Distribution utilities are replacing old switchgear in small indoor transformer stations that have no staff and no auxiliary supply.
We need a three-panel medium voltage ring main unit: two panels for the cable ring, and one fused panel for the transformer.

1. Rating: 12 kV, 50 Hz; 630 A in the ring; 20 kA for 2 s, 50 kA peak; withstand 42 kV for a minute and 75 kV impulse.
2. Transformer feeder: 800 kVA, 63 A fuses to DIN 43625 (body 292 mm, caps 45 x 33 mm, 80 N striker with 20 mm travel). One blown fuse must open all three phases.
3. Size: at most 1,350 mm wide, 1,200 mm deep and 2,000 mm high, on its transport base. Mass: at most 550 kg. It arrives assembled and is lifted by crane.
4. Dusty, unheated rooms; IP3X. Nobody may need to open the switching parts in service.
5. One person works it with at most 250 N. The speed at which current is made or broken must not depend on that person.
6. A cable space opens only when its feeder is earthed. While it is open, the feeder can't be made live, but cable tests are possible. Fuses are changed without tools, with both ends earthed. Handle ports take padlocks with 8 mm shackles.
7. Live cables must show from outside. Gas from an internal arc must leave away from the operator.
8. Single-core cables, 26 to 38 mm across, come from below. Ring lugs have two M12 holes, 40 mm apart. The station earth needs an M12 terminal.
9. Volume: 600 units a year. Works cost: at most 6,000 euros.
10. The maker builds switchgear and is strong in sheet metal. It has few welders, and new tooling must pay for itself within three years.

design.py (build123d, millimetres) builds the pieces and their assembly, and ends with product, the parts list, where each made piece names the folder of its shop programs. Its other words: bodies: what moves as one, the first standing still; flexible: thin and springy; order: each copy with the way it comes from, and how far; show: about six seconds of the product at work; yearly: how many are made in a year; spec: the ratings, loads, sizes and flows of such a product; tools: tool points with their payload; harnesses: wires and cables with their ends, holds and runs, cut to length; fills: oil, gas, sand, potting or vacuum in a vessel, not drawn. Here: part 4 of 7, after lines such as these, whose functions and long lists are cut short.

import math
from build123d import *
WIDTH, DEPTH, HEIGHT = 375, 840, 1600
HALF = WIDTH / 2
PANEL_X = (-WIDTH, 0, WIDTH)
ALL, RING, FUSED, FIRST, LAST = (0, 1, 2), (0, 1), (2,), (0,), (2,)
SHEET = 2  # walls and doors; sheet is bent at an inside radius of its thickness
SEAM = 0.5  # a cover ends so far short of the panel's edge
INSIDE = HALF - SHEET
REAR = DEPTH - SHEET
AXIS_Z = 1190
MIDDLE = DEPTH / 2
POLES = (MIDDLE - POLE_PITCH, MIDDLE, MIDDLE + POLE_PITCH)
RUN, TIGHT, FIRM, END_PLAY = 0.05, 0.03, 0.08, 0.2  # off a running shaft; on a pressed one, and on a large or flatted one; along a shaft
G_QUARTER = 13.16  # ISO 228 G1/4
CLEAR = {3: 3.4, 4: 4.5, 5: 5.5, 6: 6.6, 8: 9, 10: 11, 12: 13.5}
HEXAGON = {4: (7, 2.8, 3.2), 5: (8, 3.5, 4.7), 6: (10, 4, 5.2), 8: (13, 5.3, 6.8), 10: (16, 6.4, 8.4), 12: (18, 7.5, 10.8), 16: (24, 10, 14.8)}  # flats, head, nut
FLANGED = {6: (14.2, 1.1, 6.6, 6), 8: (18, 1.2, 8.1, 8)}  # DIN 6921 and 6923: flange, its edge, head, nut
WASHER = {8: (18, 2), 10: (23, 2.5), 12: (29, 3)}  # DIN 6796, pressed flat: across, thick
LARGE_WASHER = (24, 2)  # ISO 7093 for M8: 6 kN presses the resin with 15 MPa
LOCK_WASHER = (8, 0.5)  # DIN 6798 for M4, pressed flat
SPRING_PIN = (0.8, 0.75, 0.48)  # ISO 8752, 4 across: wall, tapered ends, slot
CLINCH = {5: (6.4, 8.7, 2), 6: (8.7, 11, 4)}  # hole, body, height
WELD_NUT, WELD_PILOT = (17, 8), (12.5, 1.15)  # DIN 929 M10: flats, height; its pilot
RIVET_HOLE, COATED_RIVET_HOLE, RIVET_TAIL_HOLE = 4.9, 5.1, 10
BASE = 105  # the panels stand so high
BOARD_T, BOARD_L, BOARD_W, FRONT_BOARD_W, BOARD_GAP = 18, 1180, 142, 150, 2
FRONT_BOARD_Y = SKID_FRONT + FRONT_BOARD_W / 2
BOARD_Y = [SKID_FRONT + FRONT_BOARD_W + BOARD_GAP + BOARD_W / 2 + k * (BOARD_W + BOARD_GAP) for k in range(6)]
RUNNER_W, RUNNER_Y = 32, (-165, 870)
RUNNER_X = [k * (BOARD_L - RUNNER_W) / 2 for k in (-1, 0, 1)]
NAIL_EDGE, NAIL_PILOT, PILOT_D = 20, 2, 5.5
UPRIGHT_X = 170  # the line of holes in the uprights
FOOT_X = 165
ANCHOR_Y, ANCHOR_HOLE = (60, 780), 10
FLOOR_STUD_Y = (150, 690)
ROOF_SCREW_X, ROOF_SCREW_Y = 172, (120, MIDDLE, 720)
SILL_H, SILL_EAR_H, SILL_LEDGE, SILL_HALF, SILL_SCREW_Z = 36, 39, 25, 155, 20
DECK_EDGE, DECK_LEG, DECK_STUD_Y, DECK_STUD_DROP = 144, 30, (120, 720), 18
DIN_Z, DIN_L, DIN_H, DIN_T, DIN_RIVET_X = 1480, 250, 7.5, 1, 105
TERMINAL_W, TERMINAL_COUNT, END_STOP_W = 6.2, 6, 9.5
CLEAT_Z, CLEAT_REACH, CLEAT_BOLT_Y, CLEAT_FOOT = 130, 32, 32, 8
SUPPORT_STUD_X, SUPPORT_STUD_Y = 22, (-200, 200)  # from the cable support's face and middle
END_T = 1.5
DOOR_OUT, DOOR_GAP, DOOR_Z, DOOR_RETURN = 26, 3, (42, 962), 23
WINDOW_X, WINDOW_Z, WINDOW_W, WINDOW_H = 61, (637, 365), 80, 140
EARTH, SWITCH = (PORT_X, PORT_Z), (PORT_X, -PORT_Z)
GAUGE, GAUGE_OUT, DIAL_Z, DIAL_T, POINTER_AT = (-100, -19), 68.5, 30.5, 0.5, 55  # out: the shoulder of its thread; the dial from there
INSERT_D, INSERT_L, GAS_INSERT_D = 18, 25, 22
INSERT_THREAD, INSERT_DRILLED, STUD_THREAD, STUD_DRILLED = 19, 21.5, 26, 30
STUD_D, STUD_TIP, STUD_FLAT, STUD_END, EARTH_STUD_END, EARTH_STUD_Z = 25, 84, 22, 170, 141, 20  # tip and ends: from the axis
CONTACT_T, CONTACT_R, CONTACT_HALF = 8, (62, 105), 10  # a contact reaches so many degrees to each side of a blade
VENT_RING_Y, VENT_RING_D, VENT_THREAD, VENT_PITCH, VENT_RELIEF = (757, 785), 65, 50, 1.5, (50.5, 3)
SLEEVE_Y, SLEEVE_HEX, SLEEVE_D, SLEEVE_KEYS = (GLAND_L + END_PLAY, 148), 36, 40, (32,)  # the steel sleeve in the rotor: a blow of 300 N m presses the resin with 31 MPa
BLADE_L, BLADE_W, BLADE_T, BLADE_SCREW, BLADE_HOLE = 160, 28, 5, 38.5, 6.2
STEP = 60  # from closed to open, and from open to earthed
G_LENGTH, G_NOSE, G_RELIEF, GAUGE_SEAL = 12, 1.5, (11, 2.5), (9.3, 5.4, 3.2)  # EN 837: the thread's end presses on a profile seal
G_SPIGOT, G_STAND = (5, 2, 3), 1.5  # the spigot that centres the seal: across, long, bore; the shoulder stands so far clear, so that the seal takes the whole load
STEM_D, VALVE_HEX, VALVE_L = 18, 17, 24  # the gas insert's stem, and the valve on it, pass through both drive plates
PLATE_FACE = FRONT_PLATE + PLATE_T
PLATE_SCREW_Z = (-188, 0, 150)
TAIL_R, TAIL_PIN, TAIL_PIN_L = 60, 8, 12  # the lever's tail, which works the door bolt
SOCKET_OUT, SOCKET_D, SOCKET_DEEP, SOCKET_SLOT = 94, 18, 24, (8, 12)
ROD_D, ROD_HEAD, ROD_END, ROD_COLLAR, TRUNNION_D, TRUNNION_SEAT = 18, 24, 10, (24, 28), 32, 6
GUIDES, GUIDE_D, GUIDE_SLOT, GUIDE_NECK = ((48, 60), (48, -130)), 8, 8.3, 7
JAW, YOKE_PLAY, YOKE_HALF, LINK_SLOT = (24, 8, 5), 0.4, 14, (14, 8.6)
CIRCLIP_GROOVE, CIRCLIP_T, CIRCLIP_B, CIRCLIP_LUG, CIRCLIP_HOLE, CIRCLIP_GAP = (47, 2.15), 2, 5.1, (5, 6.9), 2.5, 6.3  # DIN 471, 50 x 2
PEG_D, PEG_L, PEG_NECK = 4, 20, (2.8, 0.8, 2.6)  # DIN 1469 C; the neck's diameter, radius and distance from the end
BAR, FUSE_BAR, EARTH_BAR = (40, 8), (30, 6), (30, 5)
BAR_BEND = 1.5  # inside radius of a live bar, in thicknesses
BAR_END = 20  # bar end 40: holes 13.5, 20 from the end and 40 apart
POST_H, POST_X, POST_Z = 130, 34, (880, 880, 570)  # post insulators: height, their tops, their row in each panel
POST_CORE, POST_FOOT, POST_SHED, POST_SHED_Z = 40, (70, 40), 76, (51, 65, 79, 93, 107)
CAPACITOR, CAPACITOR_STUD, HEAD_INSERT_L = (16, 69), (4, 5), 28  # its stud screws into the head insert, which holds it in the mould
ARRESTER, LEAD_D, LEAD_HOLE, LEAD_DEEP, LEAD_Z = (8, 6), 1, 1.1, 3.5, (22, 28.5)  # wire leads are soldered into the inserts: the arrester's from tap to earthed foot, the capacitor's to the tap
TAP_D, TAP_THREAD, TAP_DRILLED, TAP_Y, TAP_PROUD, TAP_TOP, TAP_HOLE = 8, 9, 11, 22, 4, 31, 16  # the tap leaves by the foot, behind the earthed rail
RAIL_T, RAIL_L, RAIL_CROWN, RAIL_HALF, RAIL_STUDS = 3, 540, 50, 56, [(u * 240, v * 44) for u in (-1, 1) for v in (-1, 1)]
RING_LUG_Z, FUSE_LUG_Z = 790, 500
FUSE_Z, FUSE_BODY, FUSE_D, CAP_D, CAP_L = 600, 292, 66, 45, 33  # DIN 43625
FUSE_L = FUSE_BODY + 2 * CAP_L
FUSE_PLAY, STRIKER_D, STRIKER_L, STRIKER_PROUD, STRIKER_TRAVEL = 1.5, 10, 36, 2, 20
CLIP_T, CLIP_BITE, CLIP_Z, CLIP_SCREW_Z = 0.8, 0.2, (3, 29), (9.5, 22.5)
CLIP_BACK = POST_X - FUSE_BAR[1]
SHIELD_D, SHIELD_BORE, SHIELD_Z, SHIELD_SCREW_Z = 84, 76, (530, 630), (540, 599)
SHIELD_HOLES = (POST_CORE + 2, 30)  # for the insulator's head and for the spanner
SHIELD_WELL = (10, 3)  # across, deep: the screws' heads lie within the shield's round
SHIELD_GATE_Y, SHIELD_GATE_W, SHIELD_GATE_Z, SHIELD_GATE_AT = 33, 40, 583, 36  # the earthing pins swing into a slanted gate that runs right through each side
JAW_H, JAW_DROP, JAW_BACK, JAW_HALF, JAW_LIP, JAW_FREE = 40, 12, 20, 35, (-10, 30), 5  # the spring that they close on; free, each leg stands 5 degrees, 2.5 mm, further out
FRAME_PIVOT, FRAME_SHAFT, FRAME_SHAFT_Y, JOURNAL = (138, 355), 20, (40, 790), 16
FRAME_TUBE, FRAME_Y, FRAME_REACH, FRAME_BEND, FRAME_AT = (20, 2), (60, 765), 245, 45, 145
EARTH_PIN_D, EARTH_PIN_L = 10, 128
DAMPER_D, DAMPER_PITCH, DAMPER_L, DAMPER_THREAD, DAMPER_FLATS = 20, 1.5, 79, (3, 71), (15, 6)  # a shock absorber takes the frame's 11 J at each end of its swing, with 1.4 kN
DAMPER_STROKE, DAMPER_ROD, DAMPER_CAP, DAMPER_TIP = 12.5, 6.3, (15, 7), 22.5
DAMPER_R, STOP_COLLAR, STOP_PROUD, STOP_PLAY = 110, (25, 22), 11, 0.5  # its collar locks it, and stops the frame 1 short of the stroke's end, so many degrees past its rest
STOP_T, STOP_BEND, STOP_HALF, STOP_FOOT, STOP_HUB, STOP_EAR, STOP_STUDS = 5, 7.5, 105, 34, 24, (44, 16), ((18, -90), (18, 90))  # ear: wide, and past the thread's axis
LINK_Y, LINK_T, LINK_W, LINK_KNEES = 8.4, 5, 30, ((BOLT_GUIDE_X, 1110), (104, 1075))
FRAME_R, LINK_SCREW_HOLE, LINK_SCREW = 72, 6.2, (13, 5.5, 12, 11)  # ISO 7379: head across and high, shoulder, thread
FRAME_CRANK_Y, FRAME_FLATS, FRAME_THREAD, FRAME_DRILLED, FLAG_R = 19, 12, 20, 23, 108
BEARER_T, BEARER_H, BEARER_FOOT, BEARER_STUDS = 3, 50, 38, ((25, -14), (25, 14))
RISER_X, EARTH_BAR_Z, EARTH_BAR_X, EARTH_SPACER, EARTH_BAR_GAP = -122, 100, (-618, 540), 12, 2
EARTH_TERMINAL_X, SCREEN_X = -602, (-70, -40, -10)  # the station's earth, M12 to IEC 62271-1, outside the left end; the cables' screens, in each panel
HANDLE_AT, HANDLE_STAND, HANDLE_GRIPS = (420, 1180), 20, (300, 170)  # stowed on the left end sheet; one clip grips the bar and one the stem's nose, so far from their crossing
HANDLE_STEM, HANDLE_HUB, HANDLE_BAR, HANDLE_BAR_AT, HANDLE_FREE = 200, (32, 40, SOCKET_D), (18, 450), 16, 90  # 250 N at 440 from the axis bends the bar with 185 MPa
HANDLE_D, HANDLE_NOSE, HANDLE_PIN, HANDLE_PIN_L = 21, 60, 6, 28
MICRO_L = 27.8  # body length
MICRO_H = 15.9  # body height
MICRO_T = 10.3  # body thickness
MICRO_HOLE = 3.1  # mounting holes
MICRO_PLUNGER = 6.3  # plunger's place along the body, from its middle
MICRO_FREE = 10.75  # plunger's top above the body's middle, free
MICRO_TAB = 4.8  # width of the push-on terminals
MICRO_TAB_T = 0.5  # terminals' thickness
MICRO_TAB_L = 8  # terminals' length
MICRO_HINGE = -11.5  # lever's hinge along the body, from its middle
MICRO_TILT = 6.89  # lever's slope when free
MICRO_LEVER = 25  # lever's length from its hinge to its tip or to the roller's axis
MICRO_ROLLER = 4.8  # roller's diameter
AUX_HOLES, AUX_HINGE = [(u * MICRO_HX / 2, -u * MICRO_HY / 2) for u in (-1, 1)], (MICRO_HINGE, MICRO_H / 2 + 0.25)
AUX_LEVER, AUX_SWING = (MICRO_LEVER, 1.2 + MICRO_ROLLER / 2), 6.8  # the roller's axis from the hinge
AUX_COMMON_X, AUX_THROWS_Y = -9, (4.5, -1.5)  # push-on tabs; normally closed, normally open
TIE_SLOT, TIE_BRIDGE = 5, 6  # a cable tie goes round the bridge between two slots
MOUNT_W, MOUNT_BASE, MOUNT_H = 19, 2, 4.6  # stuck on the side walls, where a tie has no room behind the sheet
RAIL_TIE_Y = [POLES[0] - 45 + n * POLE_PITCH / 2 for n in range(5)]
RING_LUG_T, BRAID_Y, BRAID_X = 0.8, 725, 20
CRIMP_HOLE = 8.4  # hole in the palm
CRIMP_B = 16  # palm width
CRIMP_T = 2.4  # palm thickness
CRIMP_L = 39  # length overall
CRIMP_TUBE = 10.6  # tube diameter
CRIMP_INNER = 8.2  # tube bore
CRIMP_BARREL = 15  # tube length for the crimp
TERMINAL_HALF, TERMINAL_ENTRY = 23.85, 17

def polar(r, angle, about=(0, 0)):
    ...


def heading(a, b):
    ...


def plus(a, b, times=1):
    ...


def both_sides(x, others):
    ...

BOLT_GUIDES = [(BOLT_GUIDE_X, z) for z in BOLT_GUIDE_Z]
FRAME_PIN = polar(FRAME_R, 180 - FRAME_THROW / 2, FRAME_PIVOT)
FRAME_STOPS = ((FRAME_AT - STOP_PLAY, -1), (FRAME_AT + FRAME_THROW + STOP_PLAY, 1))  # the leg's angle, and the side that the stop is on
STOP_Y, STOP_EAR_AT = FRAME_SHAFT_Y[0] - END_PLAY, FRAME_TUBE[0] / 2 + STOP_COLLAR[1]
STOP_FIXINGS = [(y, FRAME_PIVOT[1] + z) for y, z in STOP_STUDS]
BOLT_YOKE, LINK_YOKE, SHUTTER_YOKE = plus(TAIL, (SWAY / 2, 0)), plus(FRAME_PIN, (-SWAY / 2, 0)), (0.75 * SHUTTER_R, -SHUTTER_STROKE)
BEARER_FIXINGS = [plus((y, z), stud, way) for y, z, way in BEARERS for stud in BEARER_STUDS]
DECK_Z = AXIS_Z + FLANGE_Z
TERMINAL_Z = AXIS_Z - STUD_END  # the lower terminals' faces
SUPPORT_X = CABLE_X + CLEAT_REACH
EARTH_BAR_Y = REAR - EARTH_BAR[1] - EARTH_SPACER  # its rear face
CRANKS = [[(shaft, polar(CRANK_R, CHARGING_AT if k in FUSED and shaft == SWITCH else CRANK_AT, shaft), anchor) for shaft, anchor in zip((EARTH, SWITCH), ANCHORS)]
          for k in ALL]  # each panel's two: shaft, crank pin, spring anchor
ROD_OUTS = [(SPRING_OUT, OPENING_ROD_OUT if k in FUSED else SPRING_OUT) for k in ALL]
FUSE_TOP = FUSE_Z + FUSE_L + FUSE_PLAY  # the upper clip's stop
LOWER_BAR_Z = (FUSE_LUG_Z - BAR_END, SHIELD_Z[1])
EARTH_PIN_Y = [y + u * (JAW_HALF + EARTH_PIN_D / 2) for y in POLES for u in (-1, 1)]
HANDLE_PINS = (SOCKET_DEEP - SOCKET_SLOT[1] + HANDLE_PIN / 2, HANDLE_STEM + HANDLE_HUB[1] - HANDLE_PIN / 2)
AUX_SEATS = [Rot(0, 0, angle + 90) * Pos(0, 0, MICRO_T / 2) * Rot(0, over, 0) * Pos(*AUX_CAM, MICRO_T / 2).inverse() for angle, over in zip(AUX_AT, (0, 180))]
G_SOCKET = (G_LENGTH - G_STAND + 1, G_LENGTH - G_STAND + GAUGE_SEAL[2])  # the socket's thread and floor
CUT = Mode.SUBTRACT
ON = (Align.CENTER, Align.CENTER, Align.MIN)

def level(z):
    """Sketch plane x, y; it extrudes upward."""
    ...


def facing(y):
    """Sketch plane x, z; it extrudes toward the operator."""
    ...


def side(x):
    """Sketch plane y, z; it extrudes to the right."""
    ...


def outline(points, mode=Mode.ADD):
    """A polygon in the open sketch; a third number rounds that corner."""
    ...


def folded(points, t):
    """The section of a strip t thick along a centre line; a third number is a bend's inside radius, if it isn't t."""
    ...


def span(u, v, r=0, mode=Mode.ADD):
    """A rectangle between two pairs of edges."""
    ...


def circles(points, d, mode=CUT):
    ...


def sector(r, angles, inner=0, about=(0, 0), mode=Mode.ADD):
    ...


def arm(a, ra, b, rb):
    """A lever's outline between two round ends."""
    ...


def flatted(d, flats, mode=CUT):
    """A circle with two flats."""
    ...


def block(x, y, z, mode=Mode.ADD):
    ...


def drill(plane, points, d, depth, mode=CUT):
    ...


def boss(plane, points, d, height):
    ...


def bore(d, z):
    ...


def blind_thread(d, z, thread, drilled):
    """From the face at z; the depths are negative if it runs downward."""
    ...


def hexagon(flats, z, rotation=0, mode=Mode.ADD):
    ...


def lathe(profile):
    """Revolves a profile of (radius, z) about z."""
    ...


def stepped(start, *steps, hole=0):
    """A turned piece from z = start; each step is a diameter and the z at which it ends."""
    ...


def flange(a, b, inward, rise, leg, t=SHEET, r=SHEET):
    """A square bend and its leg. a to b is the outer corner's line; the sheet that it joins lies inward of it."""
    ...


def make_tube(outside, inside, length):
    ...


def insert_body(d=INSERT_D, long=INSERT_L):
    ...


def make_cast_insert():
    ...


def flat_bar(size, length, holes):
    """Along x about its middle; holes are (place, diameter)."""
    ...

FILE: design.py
def make_earth_bar():
    holes = [(panel + x, CLEAR[d]) for panel in PANEL_X for places, d in (([RISER_X], 10), (SCREEN_X, 8)) for x in places]
    holes += [(PANEL_X[-1] + BRAID_X, CLEAR[8]), (EARTH_TERMINAL_X, CLEAR[12])]
    return flat_bar(EARTH_BAR, EARTH_BAR_X[1] - EARTH_BAR_X[0], [(x - sum(EARTH_BAR_X) / 2, d) for x, d in holes])


def make_earth_riser():
    half = (AXIS_Z + EARTH_STUD_Z - EARTH_BAR_Z) / 2
    return flat_bar(EARTH_BAR, 2 * half + EARTH_BAR[0], [(-half, CLEAR[10]), (half, CLEAR[10])])


def make_earth_spacer():
    return make_tube(25, CLEAR[10], EARTH_SPACER)


def make_earth_link():
    """Joins a switch's three earth studs to the riser; the origin is level with them, over the switch's."""
    wide, t = EARTH_BAR
    x, y = -EARTH_STUD_END - t / 2, REAR - 1.5 * t
    with BuildPart() as link:
        with BuildSketch():
            folded([(x, POLES[0] - BAR_END), (x, y), (RISER_X + wide / 2, y)], t)
        extrude(amount=wide / 2, both=True)
        drill(side(-EARTH_STUD_END), [(pole, 0) for pole in POLES], CLEAR[12], -t)
        drill(facing(REAR), [(RISER_X, 0)], CLEAR[10], 3 * t)
    return link.part


def dropper(size, bottom, holes):
    """Bolts under a lower terminal, which is its origin, and runs down to bottom; holes are (height, diameter)."""
    wide, t = size
    with BuildPart() as bar:
        with BuildSketch(facing(0)):
            folded([(-BAR_END, -t / 2), (POST_X - t / 2, -t / 2, BAR_BEND * t), (POST_X - t / 2, bottom - TERMINAL_Z)], t)
        extrude(amount=wide / 2, both=True)
        fillet(bar.edges().filter_by(Axis.X).group_by(Axis.Z)[0] + bar.edges().filter_by(Axis.Z).group_by(Axis.X)[0], 5)
        bore(CLEAR[12], (-t, 0))
        for z, d in holes:
            drill(side(POST_X), [(0, z - TERMINAL_Z)], d, -t)
    return bar.part


def make_ring_dropper():
    return dropper(BAR, RING_LUG_Z - BAR_END, [(POST_Z[0], CLEAR[10]), (RING_LUG_Z, CLEAR[12]), (RING_LUG_Z + 2 * BAR_END, CLEAR[12])])  # bar end 40, for the cable's lug


def make_upper_fuse_bar():
    return dropper(FUSE_BAR, FUSE_TOP - CLIP_Z[1] - 1, [(FUSE_TOP - z, 5) for z in CLIP_SCREW_Z])


def make_lower_fuse_bar():
    holes = [(FUSE_LUG_Z, CLEAR[12]), (POST_Z[2], CLEAR[10]), *[(z, 5) for z in SHIELD_SCREW_Z], *[(FUSE_Z + z, 5) for z in CLIP_SCREW_Z]]
    return flat_bar(FUSE_BAR, LOWER_BAR_Z[1] - LOWER_BAR_Z[0], [(z - sum(LOWER_BAR_Z) / 2, d) for z, d in holes])


def make_fuse_clip():
    """For a DIN 43625 cap, 45 x 33, which stands on z = 0; the jaws are drawn a little into it."""
    r, back = (CAP_D + CLIP_T) / 2 - CLIP_BITE, CLIP_BACK - CLIP_T / 2
    jaw = [(back, (r - back / 2) / math.sin(math.pi / 3), 2), (0, r / math.sin(math.pi / 3), CAP_D / 2 - CLIP_BITE), (-15, (r - 7.5) / math.sin(math.pi / 3), 3), (-22, 22)]
    with BuildPart() as clip:
        with BuildSketch(level(CLIP_Z[0])):
            folded([(x, -y, *bend) for x, y, *bend in jaw[::-1]] + jaw, CLIP_T)
        extrude(amount=CLIP_Z[1] - CLIP_Z[0])
        with BuildSketch(facing(0)):  # the end stop
            folded([(back, CLIP_Z[0]), (back, -CLIP_T / 2, 2), (13, -CLIP_T / 2)], CLIP_T)
        extrude(amount=7, both=True)
        drill(side(CLIP_BACK), [(0, z) for z in CLIP_SCREW_Z], CLEAR[5], -CLIP_T)
    return clip.part


def shield_section():
    """An extruded tube, with a flat inside for the bar."""
    with BuildSketch() as section:
        Circle(SHIELD_D / 2)
        with BuildSketch(mode=CUT):
            Circle(SHIELD_BORE / 2)
            span((POST_X, SHIELD_D), (-SHIELD_D, SHIELD_D), mode=CUT)
    return section.sketch


def make_fuse_shield():
    """Rounds the field about the lower clip and the earthing jaw."""
    with BuildPart() as shield:
        extrude(shield_section(), SHIELD_Z[1] - SHIELD_Z[0], dir=(0, 0, 1))
        fillet(shield.edges().filter_by(GeomType.CIRCLE).group_by(SortBy.RADIUS)[-1], 2)
        for d, u in zip(SHIELD_HOLES, (1, -1)):
            drill(side(0), [(0, POST_Z[2] - SHIELD_Z[0])], d, u * SHIELD_D)
        screws = [(0, z - SHIELD_Z[0]) for z in SHIELD_SCREW_Z]
        drill(side(0), screws, CLEAR[5], SHIELD_D)
        drill(side(SHIELD_D / 2 - SHIELD_WELL[1]), screws, SHIELD_WELL[0], SHIELD_D)
        for u in (-1, 1):
            with BuildSketch(facing(u * SHIELD_GATE_Y)):
                with Locations((0, SHIELD_GATE_Z - SHIELD_Z[0])):
                    Rectangle(2 * SHIELD_D, SHIELD_GATE_W, rotation=SHIELD_GATE_AT)
            extrude(amount=-u * SHIELD_D, mode=CUT)
    return shield.part


def make_earthing_jaw():
    """A leaf spring under the post's head bolt, at z = 0. A pair of earthing pins presses its ridges together; they are drawn a little into the pins."""
    back = CLIP_BACK - CLIP_T / 2
    leg = [(back, JAW_BACK, 2), (0, JAW_HALF + CLIP_BITE, 3), JAW_LIP]
    with BuildPart() as jaw:
        with BuildSketch(level(-JAW_DROP)):
            folded([(x, -y, *bend) for x, y, *bend in leg[::-1]] + leg, CLIP_T)
        extrude(amount=JAW_H)
        drill(side(CLIP_BACK), [(0, 0)], CLEAR[10], -CLIP_T)
    return jaw.part


def make_post_insulator():
    core, (foot_d, foot_h) = POST_CORE / 2, POST_FOOT
    with BuildPart() as post:
        profile = [(0, 0), (foot_d / 2, 0, 2), (foot_d / 2, foot_h, 3), (core, foot_h + 3, 1.5)]
        for z in POST_SHED_Z:
            profile += [(core, z - 3, 1.5), (POST_SHED / 2, z - 1.5, 1.4), (POST_SHED / 2, z + 1.5, 1.4), (core, z + 3, 1.5)]
        lathe([*profile, (core, POST_H, 2), (0, POST_H)])
        for room in (insert_body(), at(0, 0, POST_H, DOWN) * insert_body(long=HEAD_INSERT_L), make_capacitor(), make_arrester()):
            add(room, mode=CUT)
        drill(level(0), [(0, TAP_Y)], TAP_D, TAP_TOP)
    return post.part


def make_foot_insert():
    with BuildPart() as insert:
        add(make_cast_insert())
        drill(facing(INSERT_D / 2), [(0, LEAD_Z[0])], LEAD_HOLE, LEAD_DEEP)
    return insert.part


def make_head_insert():
    with BuildPart() as insert:
        add(insert_body(long=HEAD_INSERT_L))
        blind_thread(10, 0, INSERT_THREAD, INSERT_DRILLED)
        bore(CAPACITOR_STUD[0], (0, HEAD_INSERT_L))
    return insert.part


def make_tap_insert():
    """Leads the capacitor's foot out of the insulator."""
    with BuildPart() as insert:
        stepped(0, (TAP_D, TAP_PROUD + TAP_TOP))  # knurled
        drill(facing(TAP_D), [(0, TAP_PROUD + z) for z in LEAD_Z], LEAD_HOLE, 2 * TAP_D)
        blind_thread(4, 0, TAP_THREAD, TAP_DRILLED)
    return insert.part


def make_insulator_rail():
    """A hat section; the origin is its middle, on the wall."""
    crown, brim = POST_X + POST_H + RAIL_T / 2 - INSIDE, -RAIL_T / 2
    half = [(brim, RAIL_HALF), (brim, RAIL_CROWN / 2), (crown, RAIL_CROWN / 2)]
    with BuildPart() as rail:
        with BuildSketch(facing(0)):
            folded(half + [(x, -z) for x, z in half[::-1]], RAIL_T)
        extrude(amount=RAIL_L / 2, both=True)
        drill(side(0), RAIL_STUDS, CLEAR[6], -RAIL_T)
        drill(side(0), [(y - MIDDLE, 0) for y in POLES], CLEAR[10], 2 * crown)
        drill(side(0), [(y + TAP_Y - MIDDLE, 0) for y in POLES], TAP_HOLE, 2 * crown)
        corners = [(x + u * (RAIL_T + 1) / 2, y - MIDDLE, (RAIL_CROWN - u * (RAIL_T + 1)) / 2) for y in RAIL_TIE_Y for x, u in ((crown, 1), (brim, -1))]
        with Locations(*corners):  # slots through the upper bends, for the ties of the lamps' wires
            Box(2 * RAIL_T + 1, TIE_SLOT, 2 * RAIL_T + 1, mode=CUT)
    return rail.part


# ---- Lower earthing switch
def make_bearer():
    """Carries the rear journal of the earthing shaft or the trip rod; the origin is the heel of its bend, on the wall."""
    mid, x = BEARER_T / 2, FRAME_PIVOT[0] - INSIDE
    with BuildPart() as bearer:
        with BuildSketch():
            folded([(x - JOURNAL, mid), (-mid, mid), (-mid, BEARER_FOOT)], BEARER_T)
        extrude(amount=BEARER_H / 2, both=True)
        fillet(bearer.edges().filter_by(Axis.Y).group_by(Axis.X)[0], 15)
        drill(facing(BEARER_T), [(x, 0)], JOURNAL, BEARER_T)
        drill(side(0), BEARER_STUDS, CLEAR[6], -BEARER_T)
    return bearer.part


def make_stop_bearer():
    """Carries the earthing shaft's front journal, and on two ears the shock absorbers that the frame's leg lands on. The origin is the journal, in the web's rear face."""
    wall, bend, (wide, past), axis = INSIDE - FRAME_PIVOT[0], STOP_T + STOP_BEND, STOP_EAR, FRAME_Y[0] - STOP_Y
    near, far, back = DAMPER_R - wide / 2, DAMPER_R + wide / 2, STOP_EAR_AT + bend

    def beside(along, off, angle, u):
        return polar(off, angle + u * 90, polar(along, angle))

    upper, lower = ([(wall - bend, -stop[1] * STOP_HALF), (*beside(far, back + past, *stop), STOP_BEND), beside(far, back, *stop), beside(near - STOP_T, back, *stop),
                     (*beside(STOP_HUB, 0, *stop), bend)] for stop in FRAME_STOPS)
    with BuildPart() as bearer:
        with BuildSketch(facing(0)):
            outline(upper + lower[::-1])
            circles([(0, 0)], JOURNAL)
        extrude(amount=STOP_T)
        flange((wall, 0, -STOP_HALF), (wall, 0, STOP_HALF), (-1, 0, 0), (0, -1, 0), STOP_FOOT, STOP_T, STOP_BEND)
        drill(side(wall), [(y - STOP_Y, z) for y, z in STOP_STUDS], CLEAR[6], -STOP_T)
        for angle, u in FRAME_STOPS:
            a, b, middle = (Vector(x, -STOP_T, z) for x, z in (beside(along, STOP_EAR_AT, angle, u) for along in (near, far, DAMPER_R)))
            away = Vector(1, 0, 0).rotate(Axis.Y, -angle - u * 90)
            flange(a, b, away, (0, 1, 0), STOP_T + axis + past, STOP_T, STOP_BEND)
            drill(Plane(middle + (0, STOP_T + axis, 0), z_dir=away), [(0, 0)], DAMPER_D, STOP_T)
    return bearer.part


def make_earthing_shaft():
    """Along z, which is the panel's y."""
    with BuildPart() as shaft:
        stepped(FRAME_CRANK_Y + END_PLAY, (JOURNAL - END_PLAY, FRAME_SHAFT_Y[1] + 10))
        with BuildSketch(level(FRAME_SHAFT_Y[0])):
            Rectangle(FRAME_SHAFT, FRAME_SHAFT)
        extrude(amount=FRAME_SHAFT_Y[1] - FRAME_SHAFT_Y[0])
        for u in (-1, 1):
            block((-JOURNAL, JOURNAL), (u * FRAME_FLATS / 2, u * JOURNAL), (0, FRAME_CRANK_Y + LINK_T), CUT)
        blind_thread(8, FRAME_CRANK_Y + END_PLAY, FRAME_THREAD, FRAME_DRILLED)
        drill(side(-FRAME_SHAFT), [(0, BRAID_Y)], 8, 2 * FRAME_SHAFT)
    return shaft.part

def make_earthing_frame():
    """A U of tube on the earthing shaft, whose axis is y; it reaches along x."""
    (d, wall), start = FRAME_TUBE, FRAME_SHAFT / 2
    with BuildPart() as frame:
        with BuildLine() as path:
            FilletPolyline((start, FRAME_Y[0]), (FRAME_REACH, FRAME_Y[0]), (FRAME_REACH, FRAME_Y[1]), (start, FRAME_Y[1]), radius=FRAME_BEND)
        with BuildSketch(Plane((start, FRAME_Y[0], 0), z_dir=(1, 0, 0))):
            Circle(d / 2)
            Circle(d / 2 - wall, mode=CUT)
        sweep(path=path.wire())
        drill(level(-d), [(FRAME_REACH, y) for y in EARTH_PIN_Y], EARTH_PIN_D + 2 * RUN, 2 * d)
    return frame.part


def make_earthing_pin():
    with BuildPart() as pin:
        stepped(-FRAME_TUBE[0] / 2 - 2, (EARTH_PIN_D, EARTH_PIN_L))
        fillet(pin.edges().group_by(Axis.Z)[-1], 4)
    return pin.part


def make_earthing_crank():
    """Its end is the flag that shows in the lower window."""
    pin = plus(FRAME_PIN, FRAME_PIVOT, -1)
    with BuildPart() as crank:
        with BuildSketch():
            arm((0, 0), 16, pin, 11)
            outline([(*polar(r, heading((0, 0), pin) + off), 3) for r, off in ((FRAME_R, -8), (FLAG_R, -13), (FLAG_R, 13), (FRAME_R, 8))])
            with Locations(Rot(0, 0, FRAME_AT)):
                flatted(JOURNAL - END_PLAY / 2, FRAME_FLATS + END_PLAY / 2)
            circles([pin], LINK_SCREW_HOLE)
        extrude(amount=LINK_T)
    return crank.part


def make_earthing_link():
    """From the door bolt's guide pins, round the trip shaft, to a slot under the head of the earthing crank's shoulder screw. The origin is the upper pin."""
    top, second = (plus(guide, (0, AXIS_Z)) for guide in BOLT_GUIDES)
    points = [plus(at, top, -1) for at in (top, *LINK_KNEES, FRAME_PIN)]
    with BuildPart() as link:
        with BuildSketch():
            folded([(0, LINK_W / 3), *points[1:]], LINK_W)
            with Locations(plus(LINK_YOKE, top, -1)):
                RectangleRounded(LINK_W + 10, 2 * YOKE_HALF, 2)
                SlotCenterToCenter(*LINK_SLOT, mode=CUT)
            circles([points[0], plus(second, top, -1)], GUIDE_D + END_PLAY)
        extrude(amount=LINK_T)
    return link.part


# ---- Operating handle
def make_handle_stem():
    """z = 0 is the end that enters a socket; the hub turns on its neck."""
    with BuildPart() as stem:
        stepped(0, (SOCKET_D - END_PLAY, HANDLE_NOSE), (HANDLE_D, HANDLE_STEM), (HANDLE_HUB[2] - END_PLAY, HANDLE_STEM + HANDLE_HUB[1] + 5))
        chamfer(stem.edges().group_by(Axis.Z)[0] + stem.edges().group_by(Axis.Z)[-1], 1)
        drill(side(-SOCKET_D), [(0, z) for z in HANDLE_PINS], HANDLE_PIN - TIGHT, 2 * SOCKET_D)
    return stem.part


def make_handle_hub():
    """Its wide notches let the shaft snap ahead of the hand, and delay a reversal."""
    d, long, hole = HANDLE_HUB
    with BuildPart() as hub:
        stepped(0, (d, long), hole=hole)
        with BuildSketch(level(long)):
            for angle in (0, HANDLE_FREE):
                Rectangle(2 * d, HANDLE_PIN + 0.1, rotation=angle)
            for angle in (0, 180):
                sector(d, (angle, angle + HANDLE_FREE))
        extrude(amount=-HANDLE_PIN - END_PLAY, mode=CUT)
        drill(facing(-hole / 2 - 2), [(0, HANDLE_BAR_AT)], HANDLE_BAR[0] + 0.1, d)
    return hub.part


def make_handle_bar():
    with BuildPart() as bar:
        stepped(0, HANDLE_BAR)
        fillet(bar.edges().group_by(Axis.Z)[-1], 4)
    return bar.part


# ---- Bought parts
def shank(d, length):
    lathe([(0, 0), (0, -length), (d / 2 - 0.5, -length), (d / 2, 0.5 - length), (d / 2, 0)])


def hex_head(flats, high):
    hexagon(flats, (0, high))
    Cone(flats / 2 + 1.25 * high, flats / 2 - 0.01, high, align=ON, mode=Mode.INTERSECT)


def make_hex_bolt(d, length):
    with BuildPart() as bolt:
        hex_head(*HEXAGON[d][:2])
        shank(d, length)
    return bolt.part


def make_nut(d, collar=0):
    flats, _, high = HEXAGON[d]
    with BuildPart() as nut:
        hex_head(flats, high)
        stepped(0, (flats - 0.6, high + collar))
        bore(d, (0, high + collar))
    return nut.part


def flanged_head(d, high):
    flats, (across, edge) = HEXAGON[d][0], FLANGED[d][:2]
    hex_head(flats, high)
    lathe([(0, 0), (across / 2, 0), (across / 2, edge), (flats / 2 - 0.5, edge + 1), (0, edge + 1)])


def make_flange_bolt(d, length):
    with BuildPart() as bolt:
        flanged_head(d, FLANGED[d][2])
        shank(d, length)
    return bolt.part


def make_flange_nut(d):
    with BuildPart() as nut:
        flanged_head(d, FLANGED[d][3])
        bore(d, (0, FLANGED[d][3]))
    return nut.part


def make_cap_screw(d, length):
    with BuildPart() as screw:
        stepped(0, (HEXAGON[d][0], d))
        hexagon(math.ceil(0.75 * d), (d / 2, d), mode=CUT)
        shank(d, length)
    return screw.part


def make_button_screw(d, length, head):
    with BuildPart() as screw:
        lathe([(0, 0), (head / 2, 0), (head / 2, 0.2 * d, 0.15 * d), (0.4 * d, 0.55 * d), (0, 0.55 * d)])
        hexagon(d - 2, (0.15 * d, d), mode=CUT)
        shank(d, length)
    return screw.part


def make_pan_screw(d, length, head, high):
    with BuildPart() as screw:
        lathe([(0, 0), (head / 2, 0), (head / 2, high, 0.55 * high), (0, high)])
        with BuildSketch(level(high)):
            Rectangle(0.55 * head, 0.12 * head)
            Rectangle(0.12 * head, 0.55 * head)
        extrude(amount=-0.55 * high, mode=CUT)
        shank(d, length)
    return screw.part


def make_terminal_screw(d, length, head, high):
    """With its captive serrated lock washer, which bears on z = 0."""
    with BuildPart() as screw:
        add(Pos(0, 0, LOCK_WASHER[1]) * make_pan_screw(d, length, head, high))
        stepped(0, LOCK_WASHER)
    return screw.part


def make_joint_bolt(d, length):
    """With its captive conical washer, which bears on z = 0."""
    across, t = WASHER[d]
    with BuildPart() as bolt:
        add(Pos(0, 0, t) * make_hex_bolt(d, length))
        stepped(0, (across, t))
    return bolt.part


def make_housing_bolt(length):
    """Its conical washer keeps the clamp as the resin creeps; a large plain one, which bears on z = 0, spreads it."""
    with BuildPart() as bolt:
        add(Pos(0, 0, LARGE_WASHER[1]) * make_joint_bolt(8, length))
        stepped(0, LARGE_WASHER)
    return bolt.part


def make_washer_nut():
    """With its captive large washer, which bears on z = 0."""
    with BuildPart() as nut:
        add(Pos(0, 0, LARGE_WASHER[1]) * make_nut(8))
        stepped(0, LARGE_WASHER, hole=8.4)
    return nut.part


def make_dowel(d, length):
    with BuildPart() as pin:
        stepped(0, (d, length))
        chamfer(pin.edges().filter_by(GeomType.CIRCLE), d / 10)
    return pin.part


def make_spring_peg(length):
    d, r, from_end = PEG_NECK
    with BuildPart() as peg:
        add(make_dowel(PEG_D, length))
        with Locations((0, 0, length - from_end)):
            Torus(d / 2 + r, r, mode=CUT)
    return peg.part


def make_clinch_stud(d, length):
    with BuildPart() as stud:
        stepped(0, (d, length))
        chamfer(stud.edges().group_by(Axis.Z)[-1], 0.6)
    return stud.part


def make_clinch_nut(d):
    hole, body, high = CLINCH[d]
    with BuildPart() as nut:
        stepped(-0.9, (hole, 0), (body, high), hole=d)
    return nut.part


def make_weld_nut():
    (flats, high), (pilot, deep) = WELD_NUT, WELD_PILOT
    with BuildPart() as nut:
        hex_head(flats, high)
        stepped(-deep, (pilot - END_PLAY / 2, 0))
        bore(10, (-deep, high))
    return nut.part


def make_rivet(grip):
    with BuildPart() as rivet:
        lathe([(0, 0.6), (1.5, 0.6), (1.5, 2), (3.4, 1.7, 3), (5, 0.7), (5, 0), (2.4, 0), (2.4, -grip), (3.5, -grip, 0.8), (3.5, -grip - 2), (2.5, -grip - 5, 1), (0, -grip - 6)])
    return rivet.part


def make_snap_rivet(grip):
    with BuildPart() as rivet:
        lathe([(0, 2), (3.4, 2, 3), (5, 0.7), (5, 0), (2.4, 0), (2.4, -grip), (2.9, -grip), (1.8, -grip - 5), (0, -grip - 5)])
        block((-0.8, 0.8), (-3, 3), (-grip - 5, 0), CUT)
    return rivet.part


def make_e_clip(groove, t):
    with BuildPart() as clip:
        with BuildSketch():
            Circle(groove)
            Circle(groove / 2, mode=CUT)
            span((0, groove), (-0.42 * groove, 0.42 * groove), mode=CUT)
        extrude(amount=t)
    return clip.part


def make_circlip():
    """DIN 471; the ring thins toward its lugs."""
    inner, (wide, lug) = CIRCLIP_GROOVE[0] / 2, CIRCLIP_LUG
    across = (CIRCLIP_GAP + wide) / 2
    with BuildPart() as ring:
        with BuildSketch() as face:
            with Locations((0, 0.2 * CIRCLIP_B)):
                Circle(inner + 0.8 * CIRCLIP_B)
            with Locations(*both_sides(across, [-0.6 * inner])):
                Rectangle(wide, inner + lug, align=(Align.CENTER, Align.MAX))
            Circle(inner + lug, mode=Mode.INTERSECT)
            Circle(inner, mode=CUT)
            Rectangle(CIRCLIP_GAP, inner + 2 * lug, align=(Align.CENTER, Align.MAX), mode=CUT)
            fillet(face.vertices(), 0.15 * CIRCLIP_B)
            circles(both_sides(across, [-math.sqrt((inner + lug - CIRCLIP_HOLE) ** 2 - across ** 2)]), CIRCLIP_HOLE)
        extrude(amount=CIRCLIP_T)
    return ring.part


def make_damper():
    """z = 0 is its nose."""
    (start, end), (flats, long), plain = DAMPER_THREAD, DAMPER_FLATS, DAMPER_D - 2 * DAMPER_PITCH
    with BuildPart() as damper:
        stepped(-DAMPER_L, (plain, -end), (DAMPER_D, -start), (plain, 0))
        for u in (-1, 1):
            block((-DAMPER_D, DAMPER_D), (u * flats / 2, u * DAMPER_D), (-DAMPER_L, long - DAMPER_L), CUT)
        bore(DAMPER_ROD + END_PLAY, (-2 * DAMPER_STROKE - 2, 0))
    return damper.part


def make_damper_rod():
    with BuildPart() as rod:
        stepped(-DAMPER_STROKE, (DAMPER_ROD, DAMPER_TIP - DAMPER_CAP[1]), (DAMPER_CAP[0], DAMPER_TIP))
        chamfer(rod.edges().group_by(Axis.Z)[-1], 2)
    return rod.part


def make_stop_collar():
    with BuildPart() as collar:
        stepped(STOP_PROUD - STOP_COLLAR[1], (STOP_COLLAR[0], STOP_PROUD), hole=DAMPER_D)
        for u in (-1, 1):
            block((-DAMPER_D, DAMPER_D), (u * (STOP_COLLAR[0] / 2 - 1), u * DAMPER_D), (-4, 4), CUT)  # spanner flats
    return collar.part


def make_standoff(d, length, stud):
    with BuildPart() as standoff:
        hexagon(HEXAGON[d][0], (0, length))
        bore(d, (length - 2.5 * d, length))
        shank(d, stud)
    return standoff.part


def make_nail():
    with BuildPart() as nail:
        lathe([(0, 0), (0, -50), (1.25, -46), (1.25, -1.1), (2.9, -0.75), (2.9, 0)])
    return nail.part


def make_spring_pin(d, length):
    """ISO 8752; it is driven toward -z."""
    wall, taper, gap = SPRING_PIN
    with BuildPart() as pin:
        stepped(-length, (d, 0))
        chamfer(pin.edges().filter_by(GeomType.CIRCLE), taper, wall / 2)
        bore(d - 2 * wall, (-length, 0))
        block((-gap / 2, gap / 2), (-d, 0), (-length, 0), CUT)
    return pin.part


def make_bursting_disc():
    with BuildPart() as plug:
        hexagon(60, (0, 10))
        stepped(-12, (VENT_THREAD, 0))
        bore(40, (-12, 4))
        bore(40, (4.5, 10))
    return plug.part


def make_fill_valve():
    """The gauge, or the filling hose in its place, holds it open; it shuts as they are unscrewed. z = 0 is its thread's shoulder."""
    spigot_d, spigot_l, duct = G_SPIGOT
    with BuildPart() as valve:
        hex_head(VALVE_HEX, VALVE_L)
        stepped(-G_LENGTH - spigot_l, (spigot_d, -G_LENGTH), (G_RELIEF[0], G_NOSE - G_LENGTH), (G_QUARTER, -G_RELIEF[1]), (G_RELIEF[0], 0))
        bore(duct, (-G_LENGTH - spigot_l, VALVE_L))
        blind_thread(G_QUARTER, VALVE_L, -G_SOCKET[0], -G_SOCKET[1])
    return valve.part


def make_gauge_case():
    """63 mm, back entry G1/4; z = 0 is its thread's shoulder."""
    with BuildPart() as case:
        lathe([(0, -G_LENGTH), (G_QUARTER / 2, -G_LENGTH), (G_QUARTER / 2, 8), (30, 8, 2), (30, 29.5), (31.5, 29.5), (31.5, 35.5, 1.5), (27.5, 35.5), (27.5, DIAL_Z), (1, DIAL_Z), (1, DIAL_Z + 2), (0, DIAL_Z + 2)])
        Box(14, 14, 8, align=ON)
        bore(2.5, (-G_LENGTH, 2))
    return case.part


def make_gauge_dial():
    with BuildPart() as dial:
        stepped(0, (54.8, DIAL_T), hole=3)
        with BuildSketch(level(DIAL_T)):
            with PolarLocations(23, 11, 0, 180, endpoint=True):
                Rectangle(5, 0.8)
        extrude(amount=-0.3, mode=CUT)
    return dial.part


def make_gauge_pointer():
    with BuildPart() as pointer:
        with BuildSketch():
            Circle(3)
            outline([(-8, -1.5), (22, -0.3), (22, 0.3), (-8, 1.5)])
            Circle(1, mode=CUT)
        extrude(amount=1)
    return pointer.part


def make_o_ring(inside, cord):
    with BuildPart() as ring:
        Torus((inside + cord) / 2, cord / 2)
    return ring.part


def make_shoulder_screw():
    head, high, shoulder, thread = LINK_SCREW
    with BuildPart() as screw:
        stepped(0, (TAIL_PIN, shoulder), (head, shoulder + high))
        hexagon(4, (shoulder + high - 3.3, shoulder + high), mode=CUT)
        stepped(-thread, (6, -2.6), (4.6, 0))
    return screw.part


def make_capacitor():
    """As it stands in the post insulator, its lead bent to the tap."""
    (d, long), (stud, stud_l), top = CAPACITOR, CAPACITOR_STUD, POST_H - HEAD_INSERT_L
    with BuildPart() as capacitor:
        with BuildLine(Plane.YZ) as lead_wire:
            FilletPolyline((0, top - long), (0, LEAD_Z[1]), (TAP_Y + TAP_D / 2 - SEAM, LEAD_Z[1]), radius=2 * LEAD_D)
        with BuildSketch(level(top - long)):
            Circle(LEAD_D / 2)
        sweep(path=lead_wire.line)
        stepped(top - long, (d, top), (stud, top + stud_l))
    return capacitor.part


def make_arrester():
    """As it lies in the post insulator, between the foot insert and the tap."""
    (d, long), start, end = ARRESTER, INSERT_D / 2 - LEAD_DEEP + SEAM, TAP_Y + TAP_D / 2 - SEAM
    with BuildPart() as arrester:
        boss(facing(end), [(0, LEAD_Z[0])], LEAD_D, end - start)
        boss(facing((INSERT_D / 2 + TAP_Y - TAP_D / 2 + long) / 2), [(0, LEAD_Z[0])], d, long)
    return arrester.part


def make_fuse():
    with BuildPart() as fuse:
        stepped(0, (CAP_D, CAP_L), (FUSE_D, CAP_L + FUSE_BODY), (CAP_D, FUSE_L))
        fillet(fuse.edges().filter_by(GeomType.CIRCLE).group_by(SortBy.RADIUS)[-1], 3)
        bore(STRIKER_D + 0.1, (FUSE_L + STRIKER_PROUD - STRIKER_L, FUSE_L))
    return fuse.part


def make_grommet(hole, sheet, way):
    """way: what it leaves open; the cable entries are shut until they are cut to size."""
    with BuildPart() as grommet:
        stepped(-sheet - 1.5, (hole + 3, -sheet), (hole, 0), (hole + 8, 3))
        bore(way or hole - 10, (-sheet - 1.5, 3 if way else 1))
    return grommet.part


def make_cable_cleat():
    """The cable runs along z through the origin; the foot is at +x."""
    with BuildPart() as cleat:
        with BuildSketch():
            outline([(CLEAT_REACH, -23), (CLEAT_REACH, 23), (-23, 23, 22), (-23, -23, 22)])
            span((CLEAT_REACH - CLEAT_FOOT, CLEAT_REACH), (-CLEAT_BOLT_Y - 9, CLEAT_BOLT_Y + 9))
            Circle(16, mode=CUT)
        extrude(amount=15, both=True)
        drill(side(CLEAT_REACH), both_sides(CLEAT_BOLT_Y, [0]), CLEAR[6], -CLEAT_FOOT)
    return cleat.part


def make_handle_clip():
    wide, back = (HANDLE_BAR[0] - 2 * CLIP_BITE + CLIP_T) / 2 / math.cos(math.pi / 6), HANDLE_STAND - CLIP_T / 2
    waist = wide - 5 * math.tan(math.pi / 6)
    jaw = [(back, 7), (5, waist), (0, wide, 4), (-5, waist), (-10, wide)]
    with BuildPart() as clip:
        with BuildSketch():
            folded([(x, -y, *bend) for x, y, *bend in jaw[::-1]] + jaw, CLIP_T)
        extrude(amount=8, both=True)
        drill(side(HANDLE_STAND), [(0, 0)], RIVET_HOLE, -CLIP_T)
    return clip.part


def make_tie_mount():
    with BuildPart() as mount:
        with BuildSketch():
            RectangleRounded(MOUNT_W, MOUNT_W, 2)
        extrude(amount=MOUNT_BASE)
        with BuildSketch(side(0)):  # the bridge; the wires run along y
            span((-4.5, 4.5), (0, MOUNT_H), 1)
            span((-TIE_SLOT / 2, TIE_SLOT / 2), (MOUNT_BASE, MOUNT_H - 1), mode=CUT)
        extrude(amount=TIE_BRIDGE / 2, both=True)
    return mount.part


def make_din_rail():
    """EN 60715, 35 x 7.5."""
    half = [(17.5, DIN_H - DIN_T / 2), (13, DIN_H - DIN_T / 2, 0.8), (13, DIN_T / 2, 0.8)]
    with BuildPart() as rail:
        with BuildSketch(side(0)):
            folded(half + [(-y, *rest) for y, *rest in half[::-1]], DIN_T)
        extrude(amount=DIN_L / 2, both=True)
        with BuildSketch():
            with GridLocations(25, 0, DIN_L // 25 - 1, 1):
                SlotOverall(15, 5.3)
        extrude(amount=DIN_T, mode=CUT)
    return rail.part


def make_end_stop(wide=END_STOP_W, high=28):
    """z = 0 is the rail's face."""
    with BuildPart() as stop:
        with BuildSketch(side(0)):
            span((-TERMINAL_HALF, TERMINAL_HALF), (-5.5, 0.75 * high))
            span((-16.7, 16.7), (0, high))
            span((-16, 16), (-5.5, 0), mode=CUT)
            span((-17.6, 17.6), (-1.1, 0), mode=CUT)
        extrude(amount=wide / 2, both=True)
    return stop.part


def make_rail_terminal(high=42):
    with BuildPart() as terminal:
        add(make_end_stop(TERMINAL_W, high))
        with Locations(*[(0, u * TERMINAL_HALF, TERMINAL_ENTRY) for u in (-1, 1)]):  # wire entries
            Box(4, 6, 7, mode=CUT)
        drill(level(high), [(0, u * 11) for u in (-1, 1)], 4.5, -9)  # over the clamp screws
    return terminal.part


def make_micro_body():
    mid = MICRO_T / 2
    with BuildPart() as body:
        with Locations((0, 0, mid)):
            Box(MICRO_L, MICRO_H, MICRO_T)
        fillet(body.edges().filter_by(Axis.Z), 1)
        with Locations(*[(MICRO_HINGE, MICRO_H / 2 + 0.2, z) for z in (1.2, MICRO_T - 1.2)]):
            Box(3, 2, 2.4)  # ears that hold the lever's pin
        with Locations((*AUX_HINGE, mid)):
            Cylinder(0.8, MICRO_T - 2, mode=Mode.SUBTRACT)
        with Locations(*[(*hole, mid) for hole in AUX_HOLES]):
            Cylinder(MICRO_HOLE / 2, MICRO_T, mode=Mode.SUBTRACT)
        with Locations((0, 0, MICRO_T)):
            Box(14, 8, 0.5, mode=Mode.SUBTRACT)  # the sunk field for the ratings
        with Locations(Location((MICRO_PLUNGER, MICRO_H / 2, mid), (90, 0, 0))):
            Cylinder(2, 12, mode=Mode.SUBTRACT)
        with Locations((AUX_COMMON_X, -MICRO_H / 2 - MICRO_TAB_L / 2 + 0.5, mid)):
            Box(MICRO_TAB_T, MICRO_TAB_L + 1, MICRO_TAB)  # common
        with Locations(*[(MICRO_L / 2 + MICRO_TAB_L / 2 - 0.5, y, mid) for y in AUX_THROWS_Y]):
            Box(MICRO_TAB_L + 1, MICRO_TAB_T, MICRO_TAB)  # normally closed, normally open
        with Locations(Location((AUX_COMMON_X, -MICRO_H / 2 - MICRO_TAB_L + 3, mid), (0, 90, 0))):
            Cylinder(0.8, 3, mode=Mode.SUBTRACT)
        with Locations(Location((MICRO_L / 2 + MICRO_TAB_L - 3, sum(AUX_THROWS_Y) / 2, mid), (90, 0, 0))):
            Cylinder(0.8, 9, mode=Mode.SUBTRACT)
    return body.part


def make_micro_lever():
    mid = MICRO_T / 2
    with BuildPart() as lever:
        with Locations((*AUX_HINGE, mid)):
            Cylinder(0.7, MICRO_T - 2.2)  # the pin that it swings on
        with Locations(Location((*AUX_HINGE, mid), (0, 0, MICRO_TILT))):
            with Locations((MICRO_LEVER / 2, 0.65, 0)):
                Box(MICRO_LEVER, 0.5, 4.4)
            with Locations(*[(MICRO_LEVER, 0.9 + MICRO_ROLLER / 4, z) for z in (-1.95, 1.95)]):
                Box(3, MICRO_ROLLER / 2 + 1, 0.5)  # cheeks
            with Locations(AUX_LEVER):
                Cylinder(MICRO_ROLLER / 2, 3.2)  # the roller, which turns on its rivet
                Cylinder(0.8, 5)
        with Locations(Location((MICRO_PLUNGER, MICRO_FREE + 0.1, mid), (90, 0, 0))):
            Cylinder(1.5, 4, align=(Align.CENTER, Align.CENTER, Align.MIN))  # the plunger, which goes down with the lever
    return lever.part


def make_crimp_lug():
    end = CRIMP_L - CRIMP_B / 2
    with BuildPart() as lug:
        with BuildSketch():
            Circle(CRIMP_B / 2)
            with Locations((CRIMP_B / 4, 0)):
                Rectangle(CRIMP_B / 2 + 0.2, CRIMP_B)
            Circle(CRIMP_HOLE / 2, mode=Mode.SUBTRACT)
        extrude(amount=CRIMP_T)
        with BuildSketch(Plane.YZ.offset(CRIMP_B / 2)):  # the flat palm opens into the tube
            with Locations((0, CRIMP_T / 2)):
                RectangleRounded(CRIMP_B, CRIMP_T, 0.2 * CRIMP_T)
        with BuildSketch(Plane.YZ.offset(end - CRIMP_BARREL)):
            with Locations((0, CRIMP_TUBE / 2)):
                RectangleRounded(CRIMP_TUBE, CRIMP_TUBE, CRIMP_TUBE / 2 - 0.02)  # as good as round
        loft()
        with BuildSketch(Plane.YZ.offset(end - CRIMP_BARREL)):
            with Locations((0, CRIMP_TUBE / 2)):
                Circle(CRIMP_TUBE / 2)
        extrude(amount=CRIMP_BARREL)
        with BuildSketch(Plane.YZ.offset(end)):
            with Locations((0, CRIMP_TUBE / 2)):
                Circle(CRIMP_INNER / 2)
        extrude(amount=-CRIMP_BARREL, mode=Mode.SUBTRACT)
        with Locations((end - CRIMP_BARREL + 1.3, 0, CRIMP_TUBE)):
            Cylinder(0.8, CRIMP_TUBE, mode=Mode.SUBTRACT)  # to see that the wire is home
    return lug.part


# ---- Where the copies stand. Each way names where a piece's own z points.
UP, DOWN, FRONT, BACK, RIGHT, LEFT, ABOUT = Rot(0, 0, 0), Rot(180, 0, 0), Rot(90, 0, 0), Rot(-90, 0, 0), Rot(0, 90, 0), Rot(0, -90, 0), Rot(0, 0, 180)
CENTRE = (0, 0)
ENDS = ((FIRST, -1), (LAST, 1))


def at(x, y, z, way=UP):
    return Pos(x, y, z) * way


def on_switch(x, y, z, way=UP):
    return at(x, y, AXIS_Z + z, way)


def on_drive(point, out, angle=0):
    return on_switch(point[0], -out, point[1], FRONT) * Rot(0, 0, angle)


def between(a, b, out):
    """In the drive, with z from a toward b."""
    return on_drive(a, out, heading(a, b)) * RIGHT


def outward(u):
    return RIGHT if u > 0 else LEFT


def yoke(middle, pin, out):
    """The upper and the lower jaw; the slide hangs on the pin."""
    return [on_drive(plus(middle, (0, (u * (pin + JAW[1] + YOKE_PLAY) - YOKE_PLAY) / 2)), out) for u in (1, -1)]


def panels(which, places):
    return [(k, Pos(PANEL_X[k], 0, BASE) * place) for k in which for place in places]


def on_skid(places):
    return [(None, place) for place in places]


def on_ends(x, points, way=1):
    """On both ends of the line-up, x out from the wall's outer face."""
    return [copy for which, u in ENDS for copy in panels(which, [at(u * (HALF + x), y, z, outward(u * way)) for y, z in points])]


def on_rails(places):
    """From the height of each panel's post insulators."""
    return [copy for k in ALL for copy in panels([k], [Pos(0, 0, POST_Z[k]) * place for place in places])]


def on_posts(*places):
    return on_rails([at(POST_X + POST_H, y, 0, LEFT) * place for y in POLES for place in places])


def on_windows(places):
    return [copy for k in ALL for z in (WINDOW_Z if k in FUSED else WINDOW_Z[:1]) for copy in panels([k], [at(WINDOW_X, SHEET - DOOR_OUT, z, FRONT) * place for place in places])]


ROTOR = on_drive(CENTRE, -MIDDLE, 90 - 2 * STEP)
SLEEVE = on_switch(0, SLEEVE_Y[0], 0, BACK)
BLADE_PAIRS = [ROTOR * Pos(0, 0, MIDDLE - y) for y in POLES]
BLADE_POSTS = [pair * Pos(u * BLADE_SCREW, 0) for pair in BLADE_PAIRS for u in (-1, 1)]
BLADE_FACE = CONTACT_T / 2 + BLADE_T
EARTHING_FRAME = at(FRAME_PIVOT[0], 0, FRAME_PIVOT[1], Rot(0, -FRAME_AT, 0))
HANDLE_X = -HALF - END_T - HANDLE_STAND
HANDLE = at(HANDLE_X, HANDLE_AT[0] + HANDLE_STEM + HANDLE_BAR_AT, HANDLE_AT[1], FRONT)
CLIPS = [at(0, y, FUSE_Z) for y in POLES] + [at(0, y, FUSE_TOP, Rot(0, 0, 90) * DOWN) for y in POLES]
FLOOR_STUDS = [at(x, y, 0) for x, y in both_sides(FOOT_X, FLOOR_STUD_Y)]
DECK_STUDS = [at(x, y, DECK_Z - DECK_STUD_DROP, outward(-x)) for x, y in both_sides(HALF, DECK_STUD_Y)]
WALL_STUDS = [at(HALF, MIDDLE + y, z, LEFT) for y, z in RAIL_STUDS]
SHAFT_STUDS = [at(HALF, y, z, LEFT) for y, z in BEARER_FIXINGS]
STOP_WALL_STUDS = [at(HALF, y, z, LEFT) for y, z in STOP_FIXINGS]
DAMPERS = [at(FRAME_PIVOT[0], FRAME_Y[0], FRAME_PIVOT[1], Rot(0, -angle, 0)) * at(DAMPER_R, 0, u * (FRAME_TUBE[0] / 2 + STOP_PROUD), DOWN if u > 0 else UP) for angle, u in FRAME_STOPS]
SUPPORT_STUDS = [at(SUPPORT_X + SUPPORT_STUD_X, MIDDLE + y, SHEET) for y in SUPPORT_STUD_Y]
SPRING_SEAT = Pos(0, 0, ROD_COLLAR[1])
SPRING_RODS = [copy for k in ALL for copy in panels([k], [between(pin, anchor, out) for (_, pin, anchor), out in zip(CRANKS[k], ROD_OUTS[k])])]
TRUNNIONS = [copy for k in ALL for copy in panels([k], [on_drive(anchor, 0, heading(anchor, pin)) for _, pin, anchor in CRANKS[k]])]
TOGGLES = ((ALL, EARTH), (RING, SWITCH))
BRAID_ENDS = [EARTHING_FRAME * at(FRAME_SHAFT / 2, BRAID_Y, 0, RIGHT * ABOUT), at(BRAID_X, EARTH_BAR_Y - EARTH_BAR[1], EARTH_BAR_Z, FRONT * Rot(0, 0, 90))]  # the braid leaves along x
AUX_SWITCHES, AUX_PIN = [on_drive(CENTRE, PLATE_FACE) * seat for seat in AUX_SEATS], Pos(*AUX_HINGE, MICRO_T / 2)

PLACES = {
    "Runner": on_skid([at(x, sum(RUNNER_Y) / 2, 0) for x in RUNNER_X]),
    "Front board": on_skid([at(0, FRONT_BOARD_Y, BASE - BOARD_T)]),
    "Deck board": on_skid([at(0, y, BASE - BOARD_T) for y in BOARD_Y[1:-1]]),
    "Anchor board": on_skid([at(0, y, BASE - BOARD_T) for y in (BOARD_Y[0], BOARD_Y[-1])]),
    "Nail": on_skid([at(x, y + u * (wide / 2 - NAIL_EDGE), BASE) for y, wide in [(FRONT_BOARD_Y, FRONT_BOARD_W)] + [(y, BOARD_W) for y in BOARD_Y]
                     for x in RUNNER_X for u in ((-1, 1) if x else (-1,))]),
    "Coach screw": panels(ALL, [at(x, y, 2 * SHEET) for x, y in both_sides(FOOT_X, ANCHOR_Y)]),
    # Cubicle
    "Left wall": panels(ALL, [at(-HALF, 0, 0)]),
    "Right wall": panels(ALL, [at(HALF, 0, 0)]),
    "Wall nut": panels(ALL, [place for u in (-1, 1) for place in [at(u * UPRIGHT_X, SHEET, z, BACK) for z in [SILL_SCREW_Z] + [AXIS_Z + z for z in PLATE_SCREW_Z]] + [at(u * ROOF_SCREW_X, y, HEIGHT - 2 * SHEET, DOWN) for y in ROOF_SCREW_Y]]),
    "Floor": panels(ALL, [at(0, 0, SHEET)]),
    "Floor stud": panels(ALL, FLOOR_STUDS),
    "Floor nut": panels(ALL, [stud * Pos(0, 0, 2 * SHEET) for stud in FLOOR_STUDS]),
    "Rear wall": panels(ALL, [at(0, DEPTH, 0, FRONT)]),
